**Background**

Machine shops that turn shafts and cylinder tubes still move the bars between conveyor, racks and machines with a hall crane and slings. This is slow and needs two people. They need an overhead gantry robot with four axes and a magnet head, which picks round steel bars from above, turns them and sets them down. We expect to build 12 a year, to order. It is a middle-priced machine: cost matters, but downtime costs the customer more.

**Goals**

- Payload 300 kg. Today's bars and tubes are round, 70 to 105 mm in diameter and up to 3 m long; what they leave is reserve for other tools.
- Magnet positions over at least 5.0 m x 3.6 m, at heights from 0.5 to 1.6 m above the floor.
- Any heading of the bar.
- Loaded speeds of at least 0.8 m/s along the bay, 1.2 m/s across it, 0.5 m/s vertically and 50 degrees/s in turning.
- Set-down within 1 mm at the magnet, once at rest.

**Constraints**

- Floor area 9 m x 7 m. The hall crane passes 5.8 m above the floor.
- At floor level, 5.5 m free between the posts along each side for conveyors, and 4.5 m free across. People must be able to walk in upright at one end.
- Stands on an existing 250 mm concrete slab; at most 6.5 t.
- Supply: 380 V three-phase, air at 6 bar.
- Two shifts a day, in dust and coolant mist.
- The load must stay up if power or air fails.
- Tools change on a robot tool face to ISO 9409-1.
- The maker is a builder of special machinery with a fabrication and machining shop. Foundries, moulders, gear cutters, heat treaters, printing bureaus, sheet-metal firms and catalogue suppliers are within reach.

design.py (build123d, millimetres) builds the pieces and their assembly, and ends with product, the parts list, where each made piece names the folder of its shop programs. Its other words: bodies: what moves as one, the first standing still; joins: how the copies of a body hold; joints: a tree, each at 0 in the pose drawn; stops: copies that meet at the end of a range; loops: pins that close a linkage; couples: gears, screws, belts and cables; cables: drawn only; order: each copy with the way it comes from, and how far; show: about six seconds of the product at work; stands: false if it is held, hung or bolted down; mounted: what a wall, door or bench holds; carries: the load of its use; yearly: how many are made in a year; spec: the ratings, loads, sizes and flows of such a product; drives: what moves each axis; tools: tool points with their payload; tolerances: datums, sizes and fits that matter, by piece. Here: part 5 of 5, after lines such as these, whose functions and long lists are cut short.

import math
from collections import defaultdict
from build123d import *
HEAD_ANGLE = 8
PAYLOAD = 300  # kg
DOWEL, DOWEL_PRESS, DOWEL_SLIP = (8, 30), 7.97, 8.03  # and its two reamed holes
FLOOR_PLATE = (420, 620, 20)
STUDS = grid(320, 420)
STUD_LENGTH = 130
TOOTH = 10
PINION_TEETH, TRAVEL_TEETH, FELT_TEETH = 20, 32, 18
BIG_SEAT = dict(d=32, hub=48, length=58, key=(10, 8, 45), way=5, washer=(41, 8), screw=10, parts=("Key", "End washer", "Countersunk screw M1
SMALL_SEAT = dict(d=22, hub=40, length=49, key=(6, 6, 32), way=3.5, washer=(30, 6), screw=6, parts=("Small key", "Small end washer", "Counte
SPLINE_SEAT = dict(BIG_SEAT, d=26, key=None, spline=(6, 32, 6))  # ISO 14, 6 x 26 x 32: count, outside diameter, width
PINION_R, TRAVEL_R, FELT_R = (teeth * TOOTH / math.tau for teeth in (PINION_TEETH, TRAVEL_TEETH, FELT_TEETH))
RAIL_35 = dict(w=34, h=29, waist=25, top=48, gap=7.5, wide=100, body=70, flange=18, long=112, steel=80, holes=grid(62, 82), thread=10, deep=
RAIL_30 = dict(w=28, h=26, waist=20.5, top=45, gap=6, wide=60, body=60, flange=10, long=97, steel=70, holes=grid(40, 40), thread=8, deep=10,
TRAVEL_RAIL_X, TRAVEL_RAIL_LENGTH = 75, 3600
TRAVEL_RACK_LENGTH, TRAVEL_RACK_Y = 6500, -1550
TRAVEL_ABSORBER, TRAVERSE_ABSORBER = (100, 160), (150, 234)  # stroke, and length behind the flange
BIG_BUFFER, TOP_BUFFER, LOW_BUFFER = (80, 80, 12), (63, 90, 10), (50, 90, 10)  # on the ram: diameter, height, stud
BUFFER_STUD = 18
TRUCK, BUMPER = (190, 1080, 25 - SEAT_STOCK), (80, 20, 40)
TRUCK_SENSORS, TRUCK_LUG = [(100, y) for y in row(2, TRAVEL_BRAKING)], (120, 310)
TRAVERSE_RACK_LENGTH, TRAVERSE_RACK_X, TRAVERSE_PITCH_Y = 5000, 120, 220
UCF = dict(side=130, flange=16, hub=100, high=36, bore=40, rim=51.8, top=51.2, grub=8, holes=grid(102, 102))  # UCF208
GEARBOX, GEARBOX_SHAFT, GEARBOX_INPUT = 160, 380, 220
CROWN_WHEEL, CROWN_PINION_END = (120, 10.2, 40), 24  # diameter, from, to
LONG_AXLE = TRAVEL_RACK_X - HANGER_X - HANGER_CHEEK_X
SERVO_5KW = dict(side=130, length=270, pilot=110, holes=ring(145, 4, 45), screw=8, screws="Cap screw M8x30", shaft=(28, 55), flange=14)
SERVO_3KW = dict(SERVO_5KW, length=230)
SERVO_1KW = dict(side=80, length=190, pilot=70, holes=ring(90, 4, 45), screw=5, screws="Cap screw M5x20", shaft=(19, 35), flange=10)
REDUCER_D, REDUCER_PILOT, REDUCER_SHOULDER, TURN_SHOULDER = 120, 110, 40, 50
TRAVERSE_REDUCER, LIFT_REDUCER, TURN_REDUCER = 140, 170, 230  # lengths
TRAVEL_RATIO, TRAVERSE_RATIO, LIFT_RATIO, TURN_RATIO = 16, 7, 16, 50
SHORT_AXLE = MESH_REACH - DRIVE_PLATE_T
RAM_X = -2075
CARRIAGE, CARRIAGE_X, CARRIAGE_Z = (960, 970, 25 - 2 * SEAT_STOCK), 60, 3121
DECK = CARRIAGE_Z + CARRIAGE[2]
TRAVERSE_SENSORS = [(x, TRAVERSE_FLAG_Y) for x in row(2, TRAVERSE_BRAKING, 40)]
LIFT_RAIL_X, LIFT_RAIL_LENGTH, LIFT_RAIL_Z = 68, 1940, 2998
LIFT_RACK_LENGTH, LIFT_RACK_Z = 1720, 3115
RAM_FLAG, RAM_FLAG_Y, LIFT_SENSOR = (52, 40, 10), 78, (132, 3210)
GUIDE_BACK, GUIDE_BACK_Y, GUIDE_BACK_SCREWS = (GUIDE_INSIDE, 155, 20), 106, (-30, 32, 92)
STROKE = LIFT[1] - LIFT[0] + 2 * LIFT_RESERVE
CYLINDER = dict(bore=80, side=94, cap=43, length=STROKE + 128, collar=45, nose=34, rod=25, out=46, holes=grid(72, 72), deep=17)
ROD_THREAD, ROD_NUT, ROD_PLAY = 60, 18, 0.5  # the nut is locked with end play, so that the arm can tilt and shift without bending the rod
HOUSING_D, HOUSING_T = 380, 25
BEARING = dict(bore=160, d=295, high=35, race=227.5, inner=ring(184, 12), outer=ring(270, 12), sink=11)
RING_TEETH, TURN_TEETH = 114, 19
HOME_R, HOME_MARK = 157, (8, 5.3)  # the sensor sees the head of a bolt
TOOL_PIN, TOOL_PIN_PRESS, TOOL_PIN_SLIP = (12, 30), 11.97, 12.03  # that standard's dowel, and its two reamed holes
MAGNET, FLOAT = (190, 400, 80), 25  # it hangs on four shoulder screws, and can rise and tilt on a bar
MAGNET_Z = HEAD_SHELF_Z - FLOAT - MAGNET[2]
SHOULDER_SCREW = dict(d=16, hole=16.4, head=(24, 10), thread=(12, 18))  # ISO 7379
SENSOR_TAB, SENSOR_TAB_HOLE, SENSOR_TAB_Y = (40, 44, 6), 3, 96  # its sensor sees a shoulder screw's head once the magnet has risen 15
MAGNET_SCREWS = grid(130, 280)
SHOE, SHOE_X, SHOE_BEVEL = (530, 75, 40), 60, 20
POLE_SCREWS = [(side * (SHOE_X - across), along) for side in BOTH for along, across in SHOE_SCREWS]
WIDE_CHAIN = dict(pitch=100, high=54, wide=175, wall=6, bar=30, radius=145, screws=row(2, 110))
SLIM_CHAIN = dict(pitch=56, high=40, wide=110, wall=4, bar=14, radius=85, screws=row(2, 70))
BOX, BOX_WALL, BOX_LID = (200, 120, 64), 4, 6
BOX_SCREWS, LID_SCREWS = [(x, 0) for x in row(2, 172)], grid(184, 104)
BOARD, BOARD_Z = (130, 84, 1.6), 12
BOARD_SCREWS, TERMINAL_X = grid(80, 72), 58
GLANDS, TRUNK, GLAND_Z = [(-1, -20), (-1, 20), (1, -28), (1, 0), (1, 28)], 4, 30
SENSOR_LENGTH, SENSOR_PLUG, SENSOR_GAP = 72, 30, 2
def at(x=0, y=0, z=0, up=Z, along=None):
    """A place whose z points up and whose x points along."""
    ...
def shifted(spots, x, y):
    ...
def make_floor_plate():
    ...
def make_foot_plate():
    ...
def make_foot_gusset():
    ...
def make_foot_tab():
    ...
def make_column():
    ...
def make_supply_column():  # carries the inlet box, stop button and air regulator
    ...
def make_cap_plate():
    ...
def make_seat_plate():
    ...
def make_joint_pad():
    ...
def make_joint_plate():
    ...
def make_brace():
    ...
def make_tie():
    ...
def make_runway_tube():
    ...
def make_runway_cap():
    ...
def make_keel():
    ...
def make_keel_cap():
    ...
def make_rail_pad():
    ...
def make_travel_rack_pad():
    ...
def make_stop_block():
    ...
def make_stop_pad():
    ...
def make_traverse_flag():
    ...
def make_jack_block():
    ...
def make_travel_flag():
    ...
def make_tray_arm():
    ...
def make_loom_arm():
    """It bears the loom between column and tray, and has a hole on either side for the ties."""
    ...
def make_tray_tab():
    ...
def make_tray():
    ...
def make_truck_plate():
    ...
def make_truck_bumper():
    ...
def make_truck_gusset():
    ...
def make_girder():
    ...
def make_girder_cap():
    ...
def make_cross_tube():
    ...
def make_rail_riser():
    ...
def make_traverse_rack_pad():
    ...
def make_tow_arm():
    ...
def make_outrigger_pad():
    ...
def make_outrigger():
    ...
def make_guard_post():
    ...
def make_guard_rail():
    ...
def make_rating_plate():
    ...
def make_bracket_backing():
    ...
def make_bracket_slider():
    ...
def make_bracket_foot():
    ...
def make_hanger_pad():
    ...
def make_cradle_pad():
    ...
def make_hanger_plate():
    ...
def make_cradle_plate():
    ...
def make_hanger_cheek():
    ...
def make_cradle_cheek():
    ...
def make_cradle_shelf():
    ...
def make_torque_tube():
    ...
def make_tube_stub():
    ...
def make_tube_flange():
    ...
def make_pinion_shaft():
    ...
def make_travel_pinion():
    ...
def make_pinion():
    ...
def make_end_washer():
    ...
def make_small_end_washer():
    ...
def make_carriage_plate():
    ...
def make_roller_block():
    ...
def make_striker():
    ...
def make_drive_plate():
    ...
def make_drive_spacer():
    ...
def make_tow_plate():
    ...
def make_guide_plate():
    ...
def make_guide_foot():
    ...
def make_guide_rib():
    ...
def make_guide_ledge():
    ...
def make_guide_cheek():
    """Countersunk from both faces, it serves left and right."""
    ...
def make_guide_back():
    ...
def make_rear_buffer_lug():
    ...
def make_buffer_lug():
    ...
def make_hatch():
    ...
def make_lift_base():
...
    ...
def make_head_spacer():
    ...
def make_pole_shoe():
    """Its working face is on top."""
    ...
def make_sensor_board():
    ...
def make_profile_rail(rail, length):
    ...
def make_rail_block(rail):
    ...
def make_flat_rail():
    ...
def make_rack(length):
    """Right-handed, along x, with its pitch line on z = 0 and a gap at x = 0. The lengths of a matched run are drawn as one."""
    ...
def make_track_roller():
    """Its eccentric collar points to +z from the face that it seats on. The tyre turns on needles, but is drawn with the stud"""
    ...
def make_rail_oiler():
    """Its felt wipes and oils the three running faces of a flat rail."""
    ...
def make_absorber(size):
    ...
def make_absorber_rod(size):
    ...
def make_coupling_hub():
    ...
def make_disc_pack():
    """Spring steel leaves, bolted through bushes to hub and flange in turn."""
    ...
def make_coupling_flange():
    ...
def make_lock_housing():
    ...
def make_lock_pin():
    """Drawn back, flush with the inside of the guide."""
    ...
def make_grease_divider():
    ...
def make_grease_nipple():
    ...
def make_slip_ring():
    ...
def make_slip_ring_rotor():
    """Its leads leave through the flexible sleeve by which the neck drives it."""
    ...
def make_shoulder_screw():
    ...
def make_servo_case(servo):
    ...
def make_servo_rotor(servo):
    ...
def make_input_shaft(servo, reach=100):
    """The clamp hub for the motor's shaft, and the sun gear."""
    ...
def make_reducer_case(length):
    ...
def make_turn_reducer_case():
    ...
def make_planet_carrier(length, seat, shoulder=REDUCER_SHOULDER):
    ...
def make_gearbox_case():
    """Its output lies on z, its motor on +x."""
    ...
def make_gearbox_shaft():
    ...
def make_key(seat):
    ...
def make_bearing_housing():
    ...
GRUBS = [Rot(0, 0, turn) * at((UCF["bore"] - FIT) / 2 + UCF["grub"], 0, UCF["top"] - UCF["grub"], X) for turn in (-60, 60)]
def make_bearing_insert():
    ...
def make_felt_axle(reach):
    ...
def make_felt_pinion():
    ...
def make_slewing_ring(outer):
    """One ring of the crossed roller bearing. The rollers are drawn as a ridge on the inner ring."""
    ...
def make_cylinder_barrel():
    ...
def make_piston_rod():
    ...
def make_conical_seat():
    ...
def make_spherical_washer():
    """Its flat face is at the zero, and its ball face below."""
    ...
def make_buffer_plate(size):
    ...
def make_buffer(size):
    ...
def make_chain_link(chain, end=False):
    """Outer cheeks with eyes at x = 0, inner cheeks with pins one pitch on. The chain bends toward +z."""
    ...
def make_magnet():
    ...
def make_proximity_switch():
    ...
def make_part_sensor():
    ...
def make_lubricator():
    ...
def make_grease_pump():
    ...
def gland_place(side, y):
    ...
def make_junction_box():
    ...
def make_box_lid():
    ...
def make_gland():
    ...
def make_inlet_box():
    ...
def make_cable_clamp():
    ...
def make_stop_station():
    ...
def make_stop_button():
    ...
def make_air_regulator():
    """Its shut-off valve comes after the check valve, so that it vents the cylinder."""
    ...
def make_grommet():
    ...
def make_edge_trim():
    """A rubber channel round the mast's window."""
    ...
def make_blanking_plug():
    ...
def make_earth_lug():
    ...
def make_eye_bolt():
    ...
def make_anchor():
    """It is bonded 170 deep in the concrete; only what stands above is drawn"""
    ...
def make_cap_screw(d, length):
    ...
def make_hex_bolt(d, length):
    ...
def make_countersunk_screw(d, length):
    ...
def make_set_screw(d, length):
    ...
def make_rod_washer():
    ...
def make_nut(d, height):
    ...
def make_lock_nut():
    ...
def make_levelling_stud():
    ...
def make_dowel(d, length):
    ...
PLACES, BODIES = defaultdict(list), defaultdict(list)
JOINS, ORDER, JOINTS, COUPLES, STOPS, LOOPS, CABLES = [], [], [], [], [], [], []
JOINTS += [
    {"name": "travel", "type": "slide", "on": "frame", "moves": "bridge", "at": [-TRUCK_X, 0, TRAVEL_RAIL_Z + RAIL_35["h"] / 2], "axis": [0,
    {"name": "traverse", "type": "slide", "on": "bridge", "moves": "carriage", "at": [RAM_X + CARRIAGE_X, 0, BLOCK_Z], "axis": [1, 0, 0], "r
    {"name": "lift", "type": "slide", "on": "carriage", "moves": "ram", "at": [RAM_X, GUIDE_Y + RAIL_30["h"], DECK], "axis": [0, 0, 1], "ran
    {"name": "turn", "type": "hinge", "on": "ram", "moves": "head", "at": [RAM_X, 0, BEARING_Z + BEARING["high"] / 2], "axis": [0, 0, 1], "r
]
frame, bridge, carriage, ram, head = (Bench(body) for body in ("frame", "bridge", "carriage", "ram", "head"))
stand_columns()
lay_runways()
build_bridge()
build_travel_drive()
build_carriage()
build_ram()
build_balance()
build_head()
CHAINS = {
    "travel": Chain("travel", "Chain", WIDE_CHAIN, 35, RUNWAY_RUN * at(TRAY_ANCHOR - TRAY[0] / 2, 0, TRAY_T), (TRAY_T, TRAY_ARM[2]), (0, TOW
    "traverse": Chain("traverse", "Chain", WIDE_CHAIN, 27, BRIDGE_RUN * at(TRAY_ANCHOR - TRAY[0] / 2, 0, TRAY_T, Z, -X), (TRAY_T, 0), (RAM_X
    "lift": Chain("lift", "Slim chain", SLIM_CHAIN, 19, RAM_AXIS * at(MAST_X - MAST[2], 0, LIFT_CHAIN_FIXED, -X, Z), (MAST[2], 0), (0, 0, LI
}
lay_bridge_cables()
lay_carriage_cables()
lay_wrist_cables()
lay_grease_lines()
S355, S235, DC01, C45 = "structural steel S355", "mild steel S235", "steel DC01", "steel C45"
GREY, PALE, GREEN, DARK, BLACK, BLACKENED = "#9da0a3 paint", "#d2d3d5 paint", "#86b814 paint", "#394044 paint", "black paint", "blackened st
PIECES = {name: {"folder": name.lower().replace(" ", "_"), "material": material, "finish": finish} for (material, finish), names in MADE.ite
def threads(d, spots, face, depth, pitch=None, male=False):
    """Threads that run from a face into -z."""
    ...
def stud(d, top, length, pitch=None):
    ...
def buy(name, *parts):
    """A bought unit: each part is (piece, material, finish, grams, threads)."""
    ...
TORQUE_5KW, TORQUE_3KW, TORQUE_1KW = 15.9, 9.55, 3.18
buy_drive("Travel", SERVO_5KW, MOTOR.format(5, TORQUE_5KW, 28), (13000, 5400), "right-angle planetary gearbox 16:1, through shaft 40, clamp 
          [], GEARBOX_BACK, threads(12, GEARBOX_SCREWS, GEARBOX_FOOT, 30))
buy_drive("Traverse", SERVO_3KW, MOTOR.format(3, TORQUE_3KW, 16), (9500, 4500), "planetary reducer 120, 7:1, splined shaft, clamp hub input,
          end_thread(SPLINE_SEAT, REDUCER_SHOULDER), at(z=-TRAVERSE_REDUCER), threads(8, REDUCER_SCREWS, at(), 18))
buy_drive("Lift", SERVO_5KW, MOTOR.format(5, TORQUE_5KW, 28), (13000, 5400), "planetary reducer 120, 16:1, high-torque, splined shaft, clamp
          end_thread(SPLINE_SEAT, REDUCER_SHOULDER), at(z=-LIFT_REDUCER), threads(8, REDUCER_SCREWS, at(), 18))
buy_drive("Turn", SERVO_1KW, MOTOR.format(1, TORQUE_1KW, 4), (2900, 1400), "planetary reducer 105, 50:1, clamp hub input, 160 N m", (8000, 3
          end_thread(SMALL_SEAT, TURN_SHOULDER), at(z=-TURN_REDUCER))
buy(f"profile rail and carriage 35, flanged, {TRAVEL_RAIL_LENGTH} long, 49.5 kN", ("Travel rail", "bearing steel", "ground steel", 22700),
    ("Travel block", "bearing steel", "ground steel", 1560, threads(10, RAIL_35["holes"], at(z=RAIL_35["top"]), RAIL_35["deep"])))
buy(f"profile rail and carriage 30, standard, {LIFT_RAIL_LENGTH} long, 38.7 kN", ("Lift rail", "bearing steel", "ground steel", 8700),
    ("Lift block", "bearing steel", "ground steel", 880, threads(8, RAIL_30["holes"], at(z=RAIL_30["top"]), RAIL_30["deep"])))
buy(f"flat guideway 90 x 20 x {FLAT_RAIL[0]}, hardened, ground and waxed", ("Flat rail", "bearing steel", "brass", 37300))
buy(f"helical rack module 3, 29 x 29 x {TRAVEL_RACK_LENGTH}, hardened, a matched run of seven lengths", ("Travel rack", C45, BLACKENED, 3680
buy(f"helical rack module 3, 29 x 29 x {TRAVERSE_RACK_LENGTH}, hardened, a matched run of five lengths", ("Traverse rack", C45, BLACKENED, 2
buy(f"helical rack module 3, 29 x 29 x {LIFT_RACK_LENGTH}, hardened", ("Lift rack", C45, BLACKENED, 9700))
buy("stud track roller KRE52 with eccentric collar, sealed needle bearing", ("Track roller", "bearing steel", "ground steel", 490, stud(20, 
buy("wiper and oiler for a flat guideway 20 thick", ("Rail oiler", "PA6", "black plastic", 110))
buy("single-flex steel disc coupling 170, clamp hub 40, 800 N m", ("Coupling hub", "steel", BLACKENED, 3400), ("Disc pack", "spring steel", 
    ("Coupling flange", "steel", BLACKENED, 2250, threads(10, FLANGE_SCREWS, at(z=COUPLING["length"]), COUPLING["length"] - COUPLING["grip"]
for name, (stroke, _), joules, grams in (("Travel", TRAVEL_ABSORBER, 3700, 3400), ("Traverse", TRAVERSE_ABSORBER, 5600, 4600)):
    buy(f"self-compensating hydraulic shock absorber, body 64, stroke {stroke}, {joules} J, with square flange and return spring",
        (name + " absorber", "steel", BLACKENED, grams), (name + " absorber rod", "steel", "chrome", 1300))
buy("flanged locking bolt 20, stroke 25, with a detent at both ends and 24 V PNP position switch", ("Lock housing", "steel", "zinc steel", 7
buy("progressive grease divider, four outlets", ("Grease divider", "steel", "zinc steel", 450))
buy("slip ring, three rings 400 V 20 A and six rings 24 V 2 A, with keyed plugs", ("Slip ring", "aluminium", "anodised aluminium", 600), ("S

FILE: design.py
buy("four-bolt flange ball bearing, bore 40, holes 102 square, 29.6 kN", ("Flange bearing", "cast iron", "#4a4e52 paint", 1600),
    ("Flange bearing insert", "bearing steel", "steel", 500, *[threads(UCF["grub"], [(0, 0)], grub * Pos(0, 0, -2), 6) for grub in GRUBS]))
buy("bolted crossed roller bearing 160 x 295 x 35, static 173 kN", ("Slewing outer ring", "bearing steel", "ground steel", 6546),
    ("Slewing inner ring", "bearing steel", "ground steel", 4854, threads(10, BEARING["inner"], at(z=BEARING["high"]), BEARING["high"])))
buy("felt greasing pinion module 3, 18 teeth, on a long axle", ("Long felt axle", "steel", "zinc steel", 340, stud(10, 0, 14)), ("Long felt pinion", "felt", "#55504a plastic", 25))
buy("felt greasing pinion module 3, 18 teeth, on a short axle", ("Short felt axle", "steel", "zinc steel", 145, stud(10, 0, 14)), ("Short felt pinion", "felt", "#55504a plastic", 25))
buy("parallel key DIN6885 A 10 x 8 x 45, steel C45", ("Key", C45, "steel", 27))
buy("parallel key DIN6885 A 6 x 6 x 32, steel C45", ("Small key", C45, "steel", 9))
buy(f"ISO 15552 air cylinder 80 x {STROKE} with rod thread {ROD_THREAD} long, hose elbow and silencer, pulls 2721 N at 6 bar",
    ("Balance cylinder", "aluminium", "anodised aluminium", 13000, *[threads(10, CYLINDER["holes"], at(z=z), CYLINDER["deep"]) for z in (CYLINDER["deep"], CYLINDER["length"])]),
    ("Piston rod", "chromed steel C45", "chrome", 7100, stud(20, 0, ROD_THREAD, 1.5)))
buy("conical seat DIN6319 G 23.2, greased", ("Conical seat", "hardened steel", BLACKENED, 95))
buy("spherical washer DIN6319 C 21, greased", ("Spherical washer", "hardened steel", BLACKENED, 22))
buy("rubber stop buffer 80 x 80, stud M12", ("Buffer plate", "steel", "zinc steel", 130, stud(12, 0, BUFFER_STUD)), ("Buffer", "rubber", "black rubber", 430))
buy("rubber stop buffer 63 x 90, stud M10", ("Top buffer plate", "steel", "zinc steel", 85, stud(10, 0, BUFFER_STUD)), ("Top buffer", "rubber", "black rubber", 300))
buy("rubber stop buffer 50 x 90, stud M10", ("Low buffer plate", "steel", "zinc steel", 55, stud(10, 0, BUFFER_STUD)), ("Low buffer", "rubber", "black rubber", 190))
buy("energy chain link 54 x 175, pitch 100, R145", ("Chain link", "PA6-GF30", "black plastic", 220))
buy("energy chain end bracket 54 x 175 with strain-relief comb", ("Chain end link", "PA6-GF30", "black plastic", 180))
buy("energy chain link 40 x 110, pitch 56, R85", ("Slim chain link", "PA6-GF30", "black plastic", 55))
buy("energy chain end bracket 40 x 110 with strain-relief comb", ("Slim chain end link", "PA6-GF30", "black plastic", 50))
buy("electro-permanent lifting magnet 190 x 400, rated 1000 kg flat and 400 kg round at three to one, 400 V pulse, with 24 V flux sensor and keyed sockets",
    ("Magnet", "steel", BLACK, 45000, threads(12, MAGNET_SCREWS, at(z=MAGNET[2]), 25), threads(10, POLE_SCREWS, at(z=20), 20)))
buy("inductive proximity sensor M12, flush, range 4 mm, 24 V PNP, with plug", ("Proximity switch", "brass", "chrome", 45, stud(12, SENSOR_LENGTH, SENSOR_LENGTH, 1)))
buy("laser distance sensor, 24 V PNP", ("Part sensor", "ABS", "white plastic", 300))
buy("single-point lubricator 250 ml", ("Lubricator", "PA6", "#2f343b plastic", 380, stud(10, 0, 15)))
buy("timed grease pump with battery and three metered outlets", ("Grease pump", "PA6", "white plastic", 900))
buy("die-cast junction box 200 x 120 x 64, IP65", ("Junction box", "aluminium", PALE, 700, threads(3, BOARD_SCREWS, at(z=BOARD_Z), 9), threads(4, LID_SCREWS, at(z=BOX[2]), 14),
                                                   *[threads(12, [(0, 0)], gland_place(*gland), BOX_WALL, 1.5) for gland in GLANDS]))
buy("clear junction box lid 200 x 120 with gasket", ("Box lid", "PC", "clear", 170))
buy("connector box 240 x 300 with five M23 power sockets, 8 poles, 630 V 30 A, seven M23 signal sockets, 12 poles, and earth stud", ("Inlet box", "steel", PALE, 5500))
buy("cable clamp block, fourteen ways", ("Cable clamp", "PA6", "black plastic", 280))
buy("emergency stop station 68 x 68, 40 mm head, 2 NC, on a foot", ("Stop station", "ABS", "yellow plastic", 150), ("Stop button", "PA6", "red plastic", 20))
buy("filter regulator G1/2 with full-flow relief, inlet check valve, gauge, and lockable shut-off and exhaust valve, 10 bar", ("Air regulator", "aluminium", "aluminium", 1050))
buy("bonded anchor M20 with nut and washer", ("Anchor", "steel", "zinc steel", 210))
buy("open rubber grommet for a 40 hole in a 6 wall", ("Grommet", "EPDM rubber", "black rubber", 8))
buy("rubber edge trim for 3 mm sheet", ("Edge trim", "EPDM rubber", "black rubber", 8))
buy("blanking plug M12 x 1.5 with seal", ("Blanking plug", "PA6", "black plastic", 2, stud(12, 0, 6, 1.5)))
buy("crimped ring lug 6 mm2, M6", ("Earth lug", "copper", "zinc steel", 3))
buy("lifting eye bolt DIN580 M16", ("Eye bolt", "steel", "zinc steel", 280, stud(16, 0, 27)))
buy("shoulder screw 16 x 40, M12, ISO 7379, 12.9", ("Shoulder screw", "alloy steel 12.9", BLACKENED, 108, stud(12, 0, SHOULDER_SCREW["thread"][1])))
buy("cone-head grease nipple M6", ("Grease nipple", "steel", "zinc steel", 3, stud(6, 0, 5.5)))

# Studs and sensors screw into these, and are locked by their nuts
PIECES["Floor plate"]["threads"] = threads(20, STUDS, at(z=FLOOR_PLATE[2]), FLOOR_PLATE[2])
for holder, spots, t in (("Truck plate", TRUCK_SENSORS, TRUCK[2]), ("Carriage plate", TRAVERSE_SENSORS, CARRIAGE[2]),
                         ("Guide back", shifted([LIFT_SENSOR], 0, -DECK), GUIDE_BACK[2]), ("Sensor tab", [(0, SENSOR_TAB_HOLE)], SENSOR_TAB[2]), ("Housing plate", [(0, HOME_R)], HOUSING_T)):
    PIECES[holder]["threads"] = threads(12, spots, at(z=t), t, 1)

STANDARDS = {"Cap screw": "ISO4762", "Hex bolt": "ISO4017", "Countersunk screw": "ISO10642", "Set screw": "ISO4026", "Nut": "ISO4032", "Lock nut": "ISO7040", "Washer": "ISO7089", "Thin nut": "ISO4035"}
PIECES |= {name: {"bought": f"{STANDARDS[kind]} {size}"} for name in PLACES for kind, _, size in [name.rpartition(" ")] if kind in STANDARDS}
PIECES |= {"Levelling stud": {"bought": f"ROD M20x{STUD_LENGTH}"}, "Dowel": {"bought": "ISO2338 8x30"}, "Tool dowel": {"bought": "ISO2338 12x30"}, "Cable gland": {"bought": "GLAND M12"}}

# Down to a bar, up, across the bay with a quarter turn, set it down, and back: (seconds, travel, traverse, lift, turn)
CYCLE = [(0.9, 0, 0, -350, 0), (1.9, 0, 0, 420, 0), (2.4, -1550, 2150, 420, 90 - HEAD_ANGLE), (1.5, -1550, 2150, -180, 90 - HEAD_ANGLE), (2.4, 0, 0, 0, 0)]


def show():
    axes, moves, start, last = ("travel", "traverse", "lift", "turn"), [], (0, 0, 0, 0), defaultdict(float)
    for seconds, *goal in CYCLE:
        ticks = round(10 * seconds)
        for share in [(k + 1) / ticks for k in range(ticks)]:
            pose = {axis: a + (b - a) * share**2 * (3 - 2 * share) for axis, a, b in zip(axes, start, goal)}
            for axis, chain in CHAINS.items():
                pose |= chain.angles(pose[axis])
            moves.append({"move": {joint: value for joint, value in pose.items() if not moves or value != last[joint]}, "seconds": 0.1, "steady": True})
            last = pose
        start = goal
    return moves


def placed(piece, places):
    return [place * piece for place in places]


if __name__ == "__main__":
    assembly = Compound(children=[
        *placed(make_floor_plate(), PLACES["Floor plate"]),  # Floor plate
        *placed(make_foot_plate(), PLACES["Foot plate"]),  # Foot plate
        *placed(make_column(), PLACES["Column"]),  # Column
        *placed(make_foot_gusset(), PLACES["Foot gusset"]),  # Foot gusset
        *placed(make_foot_tab(), PLACES["Foot tab"]),  # Foot tab
        *placed(make_cap_plate(), PLACES["Cap plate"]),  # Cap plate
        *placed(make_joint_pad(), PLACES["Joint pad"]),  # Joint pad
        *placed(make_tie(), PLACES["Tie"]),  # Tie
        *placed(make_joint_plate(), PLACES["Joint plate"]),  # Joint plate
        *placed(make_supply_column(), PLACES["Supply column"]),  # Supply column
        *placed(make_runway_tube(), PLACES["Runway tube"]),  # Runway tube
        *placed(make_runway_cap(), PLACES["Runway cap"]),  # Runway cap
        *placed(make_keel(), PLACES["Keel"]),  # Keel
        *placed(make_keel_cap(), PLACES["Keel cap"]),  # Keel cap
        *placed(make_seat_plate(), PLACES["Seat plate"]),  # Seat plate
        *placed(make_rail_pad(), PLACES["Rail pad"]),  # Rail pad
        *placed(make_stop_block(), PLACES["Stop block"]),  # Stop block
        *placed(make_travel_rack_pad(), PLACES["Travel rack pad"]),  # Travel rack pad
        *placed(make_brace(), PLACES["Brace"]),  # Brace
        *placed(make_travel_flag(), PLACES["Travel flag"]),  # Travel flag
        *placed(make_tray_arm(), PLACES["Tray arm"]),  # Tray arm
        *placed(make_loom_arm(), PLACES["Loom arm"]),  # Loom arm
        *placed(make_tray_tab(), PLACES["Tray tab"]),  # Tray tab
        *placed(make_tray(), PLACES["Tray"]),  # Tray
        *placed(make_truck_plate(), PLACES["Truck plate"]),  # Truck plate
        *placed(make_girder(), PLACES["Girder"]),  # Girder
        *placed(make_rail_riser(), PLACES["Rail riser"]),  # Rail riser
        *placed(make_girder_cap(), PLACES["Girder cap"]),  # Girder cap
        *placed(make_truck_gusset(), PLACES["Truck gusset"]),  # Truck gusset
        *placed(make_truck_bumper(), PLACES["Truck bumper"]),  # Truck bumper
        *placed(make_cross_tube(), PLACES["Cross tube"]),  # Cross tube
        *placed(make_hanger_pad(), PLACES["Hanger pad"]),  # Hanger pad
        *placed(make_cradle_pad(), PLACES["Cradle pad"]),  # Cradle pad
        *placed(make_traverse_rack_pad(), PLACES["Traverse rack pad"]),  # Traverse rack pad
        *placed(make_bracket_backing(), PLACES["Bracket backing"]),  # Bracket backing
        *placed(make_tow_arm(), PLACES["Tow arm"]),  # Tow arm
        *placed(make_outrigger_pad(), PLACES["Outrigger pad"]),  # Outrigger pad
        *placed(make_outrigger(), PLACES["Outrigger"]),  # Outrigger
        *placed(make_guard_post(), PLACES["Guard post"]),  # Guard post
        *placed(make_guard_rail(), PLACES["Guard rail"]),  # Guard rail
        *placed(make_stop_pad(), PLACES["Stop pad"]),  # Stop pad
        *placed(make_traverse_flag(), PLACES["Traverse flag"]),  # Traverse flag
        *placed(make_bracket_slider(), PLACES["Bracket slider"]),  # Bracket slider
        *placed(make_bracket_foot(), PLACES["Bracket foot"]),  # Bracket foot
        *placed(make_rating_plate(), PLACES["Rating plate"]),  # Rating plate
        *placed(make_hanger_plate(), PLACES["Hanger plate"]),  # Hanger plate
        *placed(make_hanger_cheek(), PLACES["Hanger cheek"]),  # Hanger cheek
        *placed(make_pinion_shaft(), PLACES["Pinion shaft"]),  # Pinion shaft
        *placed(make_travel_pinion(), PLACES["Travel pinion"]),  # Travel pinion
        *placed(make_end_washer(), PLACES["End washer"]),  # End washer
        *placed(make_jack_block(), PLACES["Jack block"]),  # Jack block
        *placed(make_cradle_plate(), PLACES["Cradle plate"]),  # Cradle plate
        *placed(make_cradle_cheek(), PLACES["Cradle cheek"]),  # Cradle cheek
        *placed(make_cradle_shelf(), PLACES["Cradle shelf"]),  # Cradle shelf
        *placed(make_torque_tube(), PLACES["Torque tube"]),  # Torque tube
        *placed(make_tube_stub(), PLACES["Tube stub"]),  # Tube stub
        *placed(make_tube_flange(), PLACES["Tube flange"]),  # Tube flange
        *placed(make_roller_block(), PLACES["Roller block"]),  # Roller block
        *placed(make_carriage_plate(), PLACES["Carriage plate"]),  # Carriage plate
        *placed(make_striker(), PLACES["Striker"]),  # Striker
        *placed(make_cylinder_flange(), PLACES["Cylinder flange"]),  # Cylinder flange
        *placed(make_drive_plate(), PLACES["Drive plate"]),  # Drive plate
        *placed(make_pinion(), PLACES["Pinion"]),  # Pinion
        *placed(make_drive_spacer(), PLACES["Drive spacer"]),  # Drive spacer
        *placed(make_tow_plate(), PLACES["Tow plate"]),  # Tow plate
        *placed(make_upper_ram(), PLACES["Upper ram"]),  # Upper ram
        *placed(make_upper_flange(), PLACES["Upper flange"]),  # Upper flange
        *placed(make_ram_cap(), PLACES["Ram cap"]),  # Ram cap
        *placed(make_chain_post(), PLACES["Chain post"]),  # Chain post
        *placed(make_post_rib(), PLACES["Post rib"]),  # Post rib
        *placed(make_lift_rail_pad(), PLACES["Lift rail pad"]),  # Lift rail pad
        *placed(make_lift_rack_pad(), PLACES["Lift rack pad"]),  # Lift rack pad
        *placed(make_arm_pad(), PLACES["Arm pad"]),  # Arm pad
        *placed(make_ram_flag(), PLACES["Ram flag"]),  # Ram flag
        *placed(make_guide_plate(), PLACES["Guide plate"]),  # Guide plate
        *placed(make_guide_foot(), PLACES["Guide foot"]),  # Guide foot
        *placed(make_guide_rib(), PLACES["Guide rib"]),  # Guide rib
        *placed(make_guide_ledge(), PLACES["Guide ledge"]),  # Guide ledge
        *placed(make_guide_cheek(), PLACES["Guide cheek"]),  # Guide cheek
        *placed(make_guide_back(), PLACES["Guide back"]),  # Guide back
        *placed(make_rear_buffer_lug(), PLACES["Rear buffer lug"]),  # Rear buffer lug
        *placed(make_buffer_lug(), PLACES["Buffer lug"]),  # Buffer lug
        *placed(make_hatch(), PLACES["Hatch"]),  # Hatch
        *placed(make_lift_base(), PLACES["Lift base"]),  # Lift base
        *placed(make_lift_upright(), PLACES["Lift upright"]),  # Lift upright
        *placed(make_lift_gusset(), PLACES["Lift gusset"]),  # Lift gusset
        *placed(make_housing_plate(), PLACES["Housing plate"]),  # Housing plate
        *placed(make_lower_ram(), PLACES["Lower ram"]),  # Lower ram
        *placed(make_lower_flange(), PLACES["Lower flange"]),  # Lower flange
        *placed(make_ram_gusset(), PLACES["Ram gusset"]),  # Ram gusset
        *placed(make_skirt(), PLACES["Skirt"]),  # Skirt
        *placed(make_pinion_hood(), PLACES["Pinion hood"]),  # Pinion hood
        *placed(make_hood_floor(), PLACES["Hood floor"]),  # Hood floor
        *placed(make_arm_plate(), PLACES["Arm plate"]),  # Arm plate
        *placed(make_arm_web(), PLACES["Arm web"]),  # Arm web
        *placed(make_arm_shelf(), PLACES["Arm shelf"]),  # Arm shelf
        *placed(make_mast_base(), PLACES["Mast base"]),  # Mast base
        *placed(make_mast(), PLACES["Mast"]),  # Mast
        *placed(make_mast_rib(), PLACES["Mast rib"]),  # Mast rib
        *placed(make_sensor_tab(), PLACES["Sensor tab"]),  # Sensor tab
        *placed(make_cylinder_stay(), PLACES["Cylinder stay"]),  # Cylinder stay
        *placed(make_ring_gear(), PLACES["Ring gear"]),  # Ring gear
        *placed(make_turntable(), PLACES["Turntable"]),  # Turntable
        *placed(make_eccentric_bush(), PLACES["Eccentric bush"]),  # Eccentric bush
        *placed(make_turn_pinion(), PLACES["Turn pinion"]),  # Turn pinion
        *placed(make_small_end_washer(), PLACES["Small end washer"]),  # Small end washer
        *placed(make_neck(), PLACES["Neck"]),  # Neck
        *placed(make_neck_flange(), PLACES["Neck flange"]),  # Neck flange
        *placed(make_head_roof(), PLACES["Head roof"]),  # Head roof
        *placed(make_head_end(), PLACES["Head end"]),  # Head end
        *placed(make_head_shelf(), PLACES["Head shelf"]),  # Head shelf
        *placed(make_pole_shoe(), PLACES["Pole shoe"]),  # Pole shoe
        *placed(make_head_spacer(), PLACES["Head spacer"]),  # Head spacer
        *placed(make_sensor_board(), PLACES["Sensor board"]),  # Sensor board
        *placed(make_anchor(), PLACES["Anchor"]),  # Anchor
        *placed(make_levelling_stud(), PLACES["Levelling stud"]),  # Levelling stud
        *placed(make_profile_rail(RAIL_35, TRAVEL_RAIL_LENGTH), PLACES["Travel rail"]),  # Travel rail

        *placed(make_rail_block(RAIL_35), PLACES["Travel block"]),  # Travel block
        *placed(make_rack(TRAVEL_RACK_LENGTH), PLACES["Travel rack"]),  # Travel rack
        *placed(make_absorber(TRAVEL_ABSORBER), PLACES["Travel absorber"]),  # Travel absorber
        *placed(make_absorber_rod(TRAVEL_ABSORBER), PLACES["Travel absorber rod"]),  # Travel absorber rod
        *placed(make_absorber(TRAVERSE_ABSORBER), PLACES["Traverse absorber"]),  # Traverse absorber
        *placed(make_absorber_rod(TRAVERSE_ABSORBER), PLACES["Traverse absorber rod"]),  # Traverse absorber rod
        *placed(make_buffer_plate(BIG_BUFFER), PLACES["Buffer plate"]),  # Buffer plate
        *placed(make_buffer(BIG_BUFFER), PLACES["Buffer"]),  # Buffer
        *placed(make_flat_rail(), PLACES["Flat rail"]),  # Flat rail
        *placed(make_rack(TRAVERSE_RACK_LENGTH), PLACES["Traverse rack"]),  # Traverse rack
        *placed(make_part_sensor(), PLACES["Part sensor"]),  # Part sensor
        *placed(make_bearing_housing(), PLACES["Flange bearing"]),  # Flange bearing
        *placed(make_bearing_insert(), PLACES["Flange bearing insert"]),  # Flange bearing insert
        *placed(make_key(BIG_SEAT), PLACES["Key"]),  # Key
        *placed(make_coupling_hub(), PLACES["Coupling hub"]),  # Coupling hub
        *placed(make_disc_pack(), PLACES["Disc pack"]),  # Disc pack
        *placed(make_coupling_flange(), PLACES["Coupling flange"]),  # Coupling flange
        *placed(make_felt_pinion(), PLACES["Long felt pinion"]),  # Long felt pinion
        *placed(make_felt_axle(LONG_AXLE), PLACES["Long felt axle"]),  # Long felt axle
        *placed(make_gearbox_case(), PLACES["Travel reducer"]),  # Travel reducer
        *placed(make_gearbox_shaft(), PLACES["Travel reducer output"]),  # Travel reducer output
        *placed(make_input_shaft(SERVO_5KW, GEARBOX_INPUT - CROWN_PINION_END), PLACES["Travel reducer input"]),  # Travel reducer input
        *placed(make_servo_case(SERVO_5KW), PLACES["Travel servo"]),  # Travel servo
        *placed(make_servo_rotor(SERVO_5KW), PLACES["Travel servo rotor"]),  # Travel servo rotor
        *placed(make_track_roller(), PLACES["Track roller"]),  # Track roller
        *placed(make_rail_oiler(), PLACES["Rail oiler"]),  # Rail oiler
        *placed(make_reducer_case(TRAVERSE_REDUCER), PLACES["Traverse reducer"]),  # Traverse reducer
        *placed(make_planet_carrier(TRAVERSE_REDUCER, SPLINE_SEAT), PLACES["Traverse reducer output"]),  # Traverse reducer output
        *placed(make_input_shaft(SERVO_3KW), PLACES["Traverse reducer input"]),  # Traverse reducer input
        *placed(make_felt_pinion(), PLACES["Short felt pinion"]),  # Short felt pinion
        *placed(make_felt_axle(SHORT_AXLE), PLACES["Short felt axle"]),  # Short felt axle
        *placed(make_servo_case(SERVO_3KW), PLACES["Traverse servo"]),  # Traverse servo
        *placed(make_servo_rotor(SERVO_3KW), PLACES["Traverse servo rotor"]),  # Traverse servo rotor
        *placed(make_dowel(*DOWEL), PLACES["Dowel"]),  # Dowel
        *placed(make_dowel(*TOOL_PIN), PLACES["Tool dowel"]),  # Tool dowel
        *placed(make_eye_bolt(), PLACES["Eye bolt"]),  # Eye bolt
        *placed(make_rail_block(RAIL_30), PLACES["Lift block"]),  # Lift block
        *placed(make_profile_rail(RAIL_30, LIFT_RAIL_LENGTH), PLACES["Lift rail"]),  # Lift rail
        *placed(make_rack(LIFT_RACK_LENGTH), PLACES["Lift rack"]),  # Lift rack
        *placed(make_buffer_plate(TOP_BUFFER), PLACES["Top buffer plate"]),  # Top buffer plate
        *placed(make_buffer(TOP_BUFFER), PLACES["Top buffer"]),  # Top buffer
        *placed(make_buffer_plate(LOW_BUFFER), PLACES["Low buffer plate"]),  # Low buffer plate
        *placed(make_buffer(LOW_BUFFER), PLACES["Low buffer"]),  # Low buffer
        *placed(make_lock_housing(), PLACES["Lock housing"]),  # Lock housing
        *placed(make_lock_pin(), PLACES["Lock pin"]),  # Lock pin
        *placed(make_grease_divider(), PLACES["Grease divider"]),  # Grease divider
        *placed(make_reducer_case(LIFT_REDUCER), PLACES["Lift reducer"]),  # Lift reducer
        *placed(make_planet_carrier(LIFT_REDUCER, SPLINE_SEAT), PLACES["Lift reducer output"]),  # Lift reducer output
        *placed(make_input_shaft(SERVO_5KW), PLACES["Lift reducer input"]),  # Lift reducer input
        *placed(make_servo_case(SERVO_5KW), PLACES["Lift servo"]),  # Lift servo
        *placed(make_servo_rotor(SERVO_5KW), PLACES["Lift servo rotor"]),  # Lift servo rotor
        *placed(make_grommet(), PLACES["Grommet"]),  # Grommet
        *placed(make_cylinder_barrel(), PLACES["Balance cylinder"]),  # Balance cylinder
        *placed(make_piston_rod(), PLACES["Piston rod"]),  # Piston rod
        *placed(make_conical_seat(), PLACES["Conical seat"]),  # Conical seat
        *placed(make_spherical_washer(), PLACES["Spherical washer"]),  # Spherical washer
        *placed(make_edge_trim(), PLACES["Edge trim"]),  # Edge trim
        *placed(make_slewing_ring(outer=True), PLACES["Slewing outer ring"]),  # Slewing outer ring
        *placed(make_slewing_ring(outer=False), PLACES["Slewing inner ring"]),  # Slewing inner ring
        *placed(make_grease_nipple(), PLACES["Grease nipple"]),  # Grease nipple
        *placed(make_slip_ring(), PLACES["Slip ring"]),  # Slip ring
        *placed(make_slip_ring_rotor(), PLACES["Slip ring rotor"]),  # Slip ring rotor
        *placed(make_turn_reducer_case(), PLACES["Turn reducer"]),  # Turn reducer
        *placed(make_planet_carrier(TURN_REDUCER, SMALL_SEAT, TURN_SHOULDER), PLACES["Turn reducer output"]),  # Turn reducer output
        *placed(make_input_shaft(SERVO_1KW), PLACES["Turn reducer input"]),  # Turn reducer input
        *placed(make_key(SMALL_SEAT), PLACES["Small key"]),  # Small key
        *placed(make_servo_case(SERVO_1KW), PLACES["Turn servo"]),  # Turn servo
        *placed(make_servo_rotor(SERVO_1KW), PLACES["Turn servo rotor"]),  # Turn servo rotor
        *placed(make_lubricator(), PLACES["Lubricator"]),  # Lubricator
        *placed(make_magnet(), PLACES["Magnet"]),  # Magnet
        *placed(make_shoulder_screw(), PLACES["Shoulder screw"]),  # Shoulder screw
        *placed(make_proximity_switch(), PLACES["Proximity switch"]),  # Proximity switch
        *placed(make_junction_box(), PLACES["Junction box"]),  # Junction box
        *placed(make_gland(), PLACES["Cable gland"]),  # Cable gland
        *placed(make_blanking_plug(), PLACES["Blanking plug"]),  # Blanking plug
        *placed(make_box_lid(), PLACES["Box lid"]),  # Box lid
        *placed(make_grease_pump(), PLACES["Grease pump"]),  # Grease pump
        *placed(make_inlet_box(), PLACES["Inlet box"]),  # Inlet box
        *placed(make_air_regulator(), PLACES["Air regulator"]),  # Air regulator
        *placed(make_stop_station(), PLACES["Stop station"]),  # Stop station
        *placed(make_stop_button(), PLACES["Stop button"]),  # Stop button
        *placed(make_cable_clamp(), PLACES["Cable clamp"]),  # Cable clamp
        *placed(make_earth_lug(), PLACES["Earth lug"]),  # Earth lug
        *placed(make_chain_link(WIDE_CHAIN, end=True), PLACES["Chain end link"]),  # Chain end link
        *placed(make_chain_link(WIDE_CHAIN), PLACES["Chain link"]),  # Chain link
        *placed(make_chain_link(SLIM_CHAIN, end=True), PLACES["Slim chain end link"]),  # Slim chain end link
        *placed(make_chain_link(SLIM_CHAIN), PLACES["Slim chain link"]),  # Slim chain link
        *placed(make_cap_screw(10, 100), PLACES["Cap screw M10x100"]),  # Cap screw M10x100
        *placed(make_cap_screw(10, 120), PLACES["Cap screw M10x120"]),  # Cap screw M10x120
        *placed(make_cap_screw(10, 16), PLACES["Cap screw M10x16"]),  # Cap screw M10x16
        *placed(make_cap_screw(10, 25), PLACES["Cap screw M10x25"]),  # Cap screw M10x25
        *placed(make_cap_screw(10, 30), PLACES["Cap screw M10x30"]),  # Cap screw M10x30
        *placed(make_cap_screw(10, 40), PLACES["Cap screw M10x40"]),  # Cap screw M10x40
        *placed(make_cap_screw(10, 70), PLACES["Cap screw M10x70"]),  # Cap screw M10x70
        *placed(make_cap_screw(12, 30), PLACES["Cap screw M12x30"]),  # Cap screw M12x30
        *placed(make_cap_screw(12, 35), PLACES["Cap screw M12x35"]),  # Cap screw M12x35
        *placed(make_cap_screw(12, 45), PLACES["Cap screw M12x45"]),  # Cap screw M12x45
        *placed(make_cap_screw(16, 140), PLACES["Cap screw M16x140"]),  # Cap screw M16x140
        *placed(make_cap_screw(16, 40), PLACES["Cap screw M16x40"]),  # Cap screw M16x40
        *placed(make_cap_screw(3, 8), PLACES["Cap screw M3x8"]),  # Cap screw M3x8
        *placed(make_cap_screw(4, 16), PLACES["Cap screw M4x16"]),  # Cap screw M4x16
        *placed(make_cap_screw(5, 12), PLACES["Cap screw M5x12"]),  # Cap screw M5x12
        *placed(make_cap_screw(5, 20), PLACES["Cap screw M5x20"]),  # Cap screw M5x20
        *placed(make_cap_screw(5, 50), PLACES["Cap screw M5x50"]),  # Cap screw M5x50
        *placed(make_cap_screw(5, 8), PLACES["Cap screw M5x8"]),  # Cap screw M5x8
        *placed(make_cap_screw(6, 10), PLACES["Cap screw M6x10"]),  # Cap screw M6x10
        *placed(make_cap_screw(6, 16), PLACES["Cap screw M6x16"]),  # Cap screw M6x16
        *placed(make_cap_screw(6, 20), PLACES["Cap screw M6x20"]),  # Cap screw M6x20
        *placed(make_cap_screw(6, 25), PLACES["Cap screw M6x25"]),  # Cap screw M6x25
        *placed(make_cap_screw(6, 30), PLACES["Cap screw M6x30"]),  # Cap screw M6x30
        *placed(make_cap_screw(6, 40), PLACES["Cap screw M6x40"]),  # Cap screw M6x40
        *placed(make_cap_screw(6, 60), PLACES["Cap screw M6x60"]),  # Cap screw M6x60
        *placed(make_cap_screw(6, 80), PLACES["Cap screw M6x80"]),  # Cap screw M6x80
        *placed(make_cap_screw(8, 16), PLACES["Cap screw M8x16"]),  # Cap screw M8x16
        *placed(make_cap_screw(8, 25), PLACES["Cap screw M8x25"]),  # Cap screw M8x25
        *placed(make_cap_screw(8, 30), PLACES["Cap screw M8x30"]),  # Cap screw M8x30
        *placed(make_cap_screw(8, 35), PLACES["Cap screw M8x35"]),  # Cap screw M8x35
        *placed(make_countersunk_screw(10, 25), PLACES["Countersunk screw M10x25"]),  # Countersunk screw M10x25
        *placed(make_countersunk_screw(10, 30), PLACES["Countersunk screw M10x30"]),  # Countersunk screw M10x30
        *placed(make_countersunk_screw(6, 16), PLACES["Countersunk screw M6x16"]),  # Countersunk screw M6x16
        *placed(make_hex_bolt(12, 25), PLACES["Hex bolt M12x25"]),  # Hex bolt M12x25
        *placed(make_hex_bolt(14, 30), PLACES["Hex bolt M14x30"]),  # Hex bolt M14x30
        *placed(make_hex_bolt(16, 35), PLACES["Hex bolt M16x35"]),  # Hex bolt M16x35
        *placed(make_hex_bolt(16, 40), PLACES["Hex bolt M16x40"]),  # Hex bolt M16x40
        *placed(make_hex_bolt(8, 16), PLACES["Hex bolt M8x16"]),  # Hex bolt M8x16
        *placed(make_lock_nut(), PLACES["Lock nut M6"]),  # Lock nut M6
        *placed(make_nut(20, 18), PLACES["Nut M20"]),  # Nut M20
        *placed(make_nut(20, ROD_NUT), PLACES["Nut M20x1.5"]),  # Nut M20x1.5
        *placed(make_set_screw(10, 40), PLACES["Set screw M10x40"]),  # Set screw M10x40
        *placed(make_set_screw(8, 35), PLACES["Set screw M8x35"]),  # Set screw M8x35
        *placed(make_set_screw(8, 8), PLACES["Set screw M8x8"]),  # Set screw M8x8
        *placed(make_nut(12, 6), PLACES["Thin nut M12x1"]),  # Thin nut M12x1
        *placed(make_nut(20, 10), PLACES["Thin nut M20x1.5"]),  # Thin nut M20x1.5
        *placed(make_rod_washer(), PLACES["Washer M20"]),  # Washer M20
    ])


def drive(axis, rated, speed):
    """The amplifier limits the peak to 1.4 times the rated torque, which keys, teeth and reducer bear."""
    name = axis.capitalize()
    return {"joint": axis, "by": [name + " servo-1", name + " servo rotor-1"], "rated": round(rated), "peak": round(1.4 * rated), "speed": round(speed), "brake": True}


MOTOR_TURNS, EFFICIENCY = 50, 0.92  # turns a second; of reducer and teeth together

product = {
    "name": "Overhead gantry robot with vertical ram, rotary flange and magnet head",
    "yearly": 12,
    "pieces": PIECES,
    "bodies": dict(BODIES),
    "joins": JOINS,  # on the moving bodies, screws and plain nuts are also set with threadlocker
    # Each of these pairs is lined up and screwed together, and its dowel holes are then drilled and reamed through both
    "tolerances": {"together": [["Upper flange", "Lower flange"], ["Guide foot", "Carriage plate"], ["Turntable", "Neck flange"]]},
    "joints": JOINTS,
    "stops": STOPS,
    "loops": LOOPS,
    "couples": COUPLES,
    "drives": [
        drive("travel", EFFICIENCY * TORQUE_5KW * TRAVEL_RATIO * 1000 / TRAVEL_R, MOTOR_TURNS / TRAVEL_RATIO * TRAVEL_TEETH * TOOTH),
        drive("traverse", EFFICIENCY * TORQUE_3KW * TRAVERSE_RATIO * 1000 / PINION_R, MOTOR_TURNS / TRAVERSE_RATIO * PINION_TEETH * TOOTH),
        drive("lift", EFFICIENCY * TORQUE_5KW * LIFT_RATIO * 1000 / PINION_R, MOTOR_TURNS / LIFT_RATIO * PINION_TEETH * TOOTH),
        drive("turn", 500, MOTOR_TURNS / TURN_RATIO * 360 * TURN_TEETH / RING_TEETH),  # the amplifier holds it to 500 of the 880 N m that the gearing gives
    ],
    "tools": [{"on": "Magnet-1", "at": [RAM_X, 0, MAGNET_Z - SHOE[2]], "payload_kg": PAYLOAD}],
    # The cabinet stands apart. Its rails arrive at the inlet box, which has a socket for each cable, and whose stud is the earth:
    #   380 V three-phase, 40 A, through isolator, filter and two contactors to four servo amplifiers and the magnet controller
    #   a braking resistor, 47 ohm, 1.5 kW, with a thermal switch, on the amplifiers' common DC link takes what the sinking ram feeds back
    #   24 V, 10 A for the four brakes (1 A each), each from its amplifier's brake output
    #   24 V, 2 A for the three sensor boards, each fused at 0.5 A
    #   earth, 6 mm2, from that stud to a screw on the column, and through the chains to screws on bridge, carriage and ram
    #   air at 6 bar, through the relieving regulator, the lockable shut-off and exhaust valve and a hose of 13 bore to the cylinder's rod side, 0.5 bar lost at full speed;
    #   the lift brake holds 3.3 times the loaded ram with air, and twice without
    # Load                          Driver or input                  Cable
    #   travel servo and brake      amplifier 12 A, 17 A peak        travel power, 4 x 2.5 + 2 x 1 mm2
    #   traverse servo and brake    amplifier 9 A, 13 A peak         traverse power, 4 x 1.5 + 2 x 1 mm2
    #   lift servo and brake        amplifier 12 A, 17 A peak        lift power, 4 x 2.5 + 2 x 1 mm2
    #   turn servo and brake        amplifier 3.5 A, 5 A peak        turn power, 4 x 0.75 + 2 x 0.5 mm2
    #   four absolute encoders      5 V port of each amplifier       encoder cables, 3 x 2 x 0.25 mm2, screened
    #   magnet                      pulse controller, 16 A for 1 s   magnet, 3 x 1.5 mm2, over the slip ring
    #   2 travel ends, part sensor  bridge board, inputs 1 to 3      bridge signals, 6 x 0.5 mm2
    #   2 traverse ends, lift ends, ram lock: carriage board         carriage signals, 6 x 0.5 mm2
    #   turn home, magnet seated, magnet's flux: ram board           ram signals, 6 x 0.5 mm2; the lift stops at "seated", and rises only with enough flux
    #   stop button, 2 NC           two-channel safety relay: it brakes all axes, closes the brakes and drops both contactors; yellow, 4 x 0.75 mm2
    # The cell's fence is left out; its gate switch goes to the same relay. The magnet keeps its load without power.
    "cables": CABLES,  # the ties on the chains' combs and the clips along the steelwork aren't drawn
    "order": ORDER,
    "show": show(),
    "carries": [{"on": ["Pole shoe-1", "Pole shoe-2"], "newtons": round(9.81 * PAYLOAD)}],
    "stands": False,
    "mounted": [name for name in BODIES["frame"] if name.startswith(("Floor plate", "Anchor"))],
    "spec": {"grams": 6100000, "volts": 380},
}
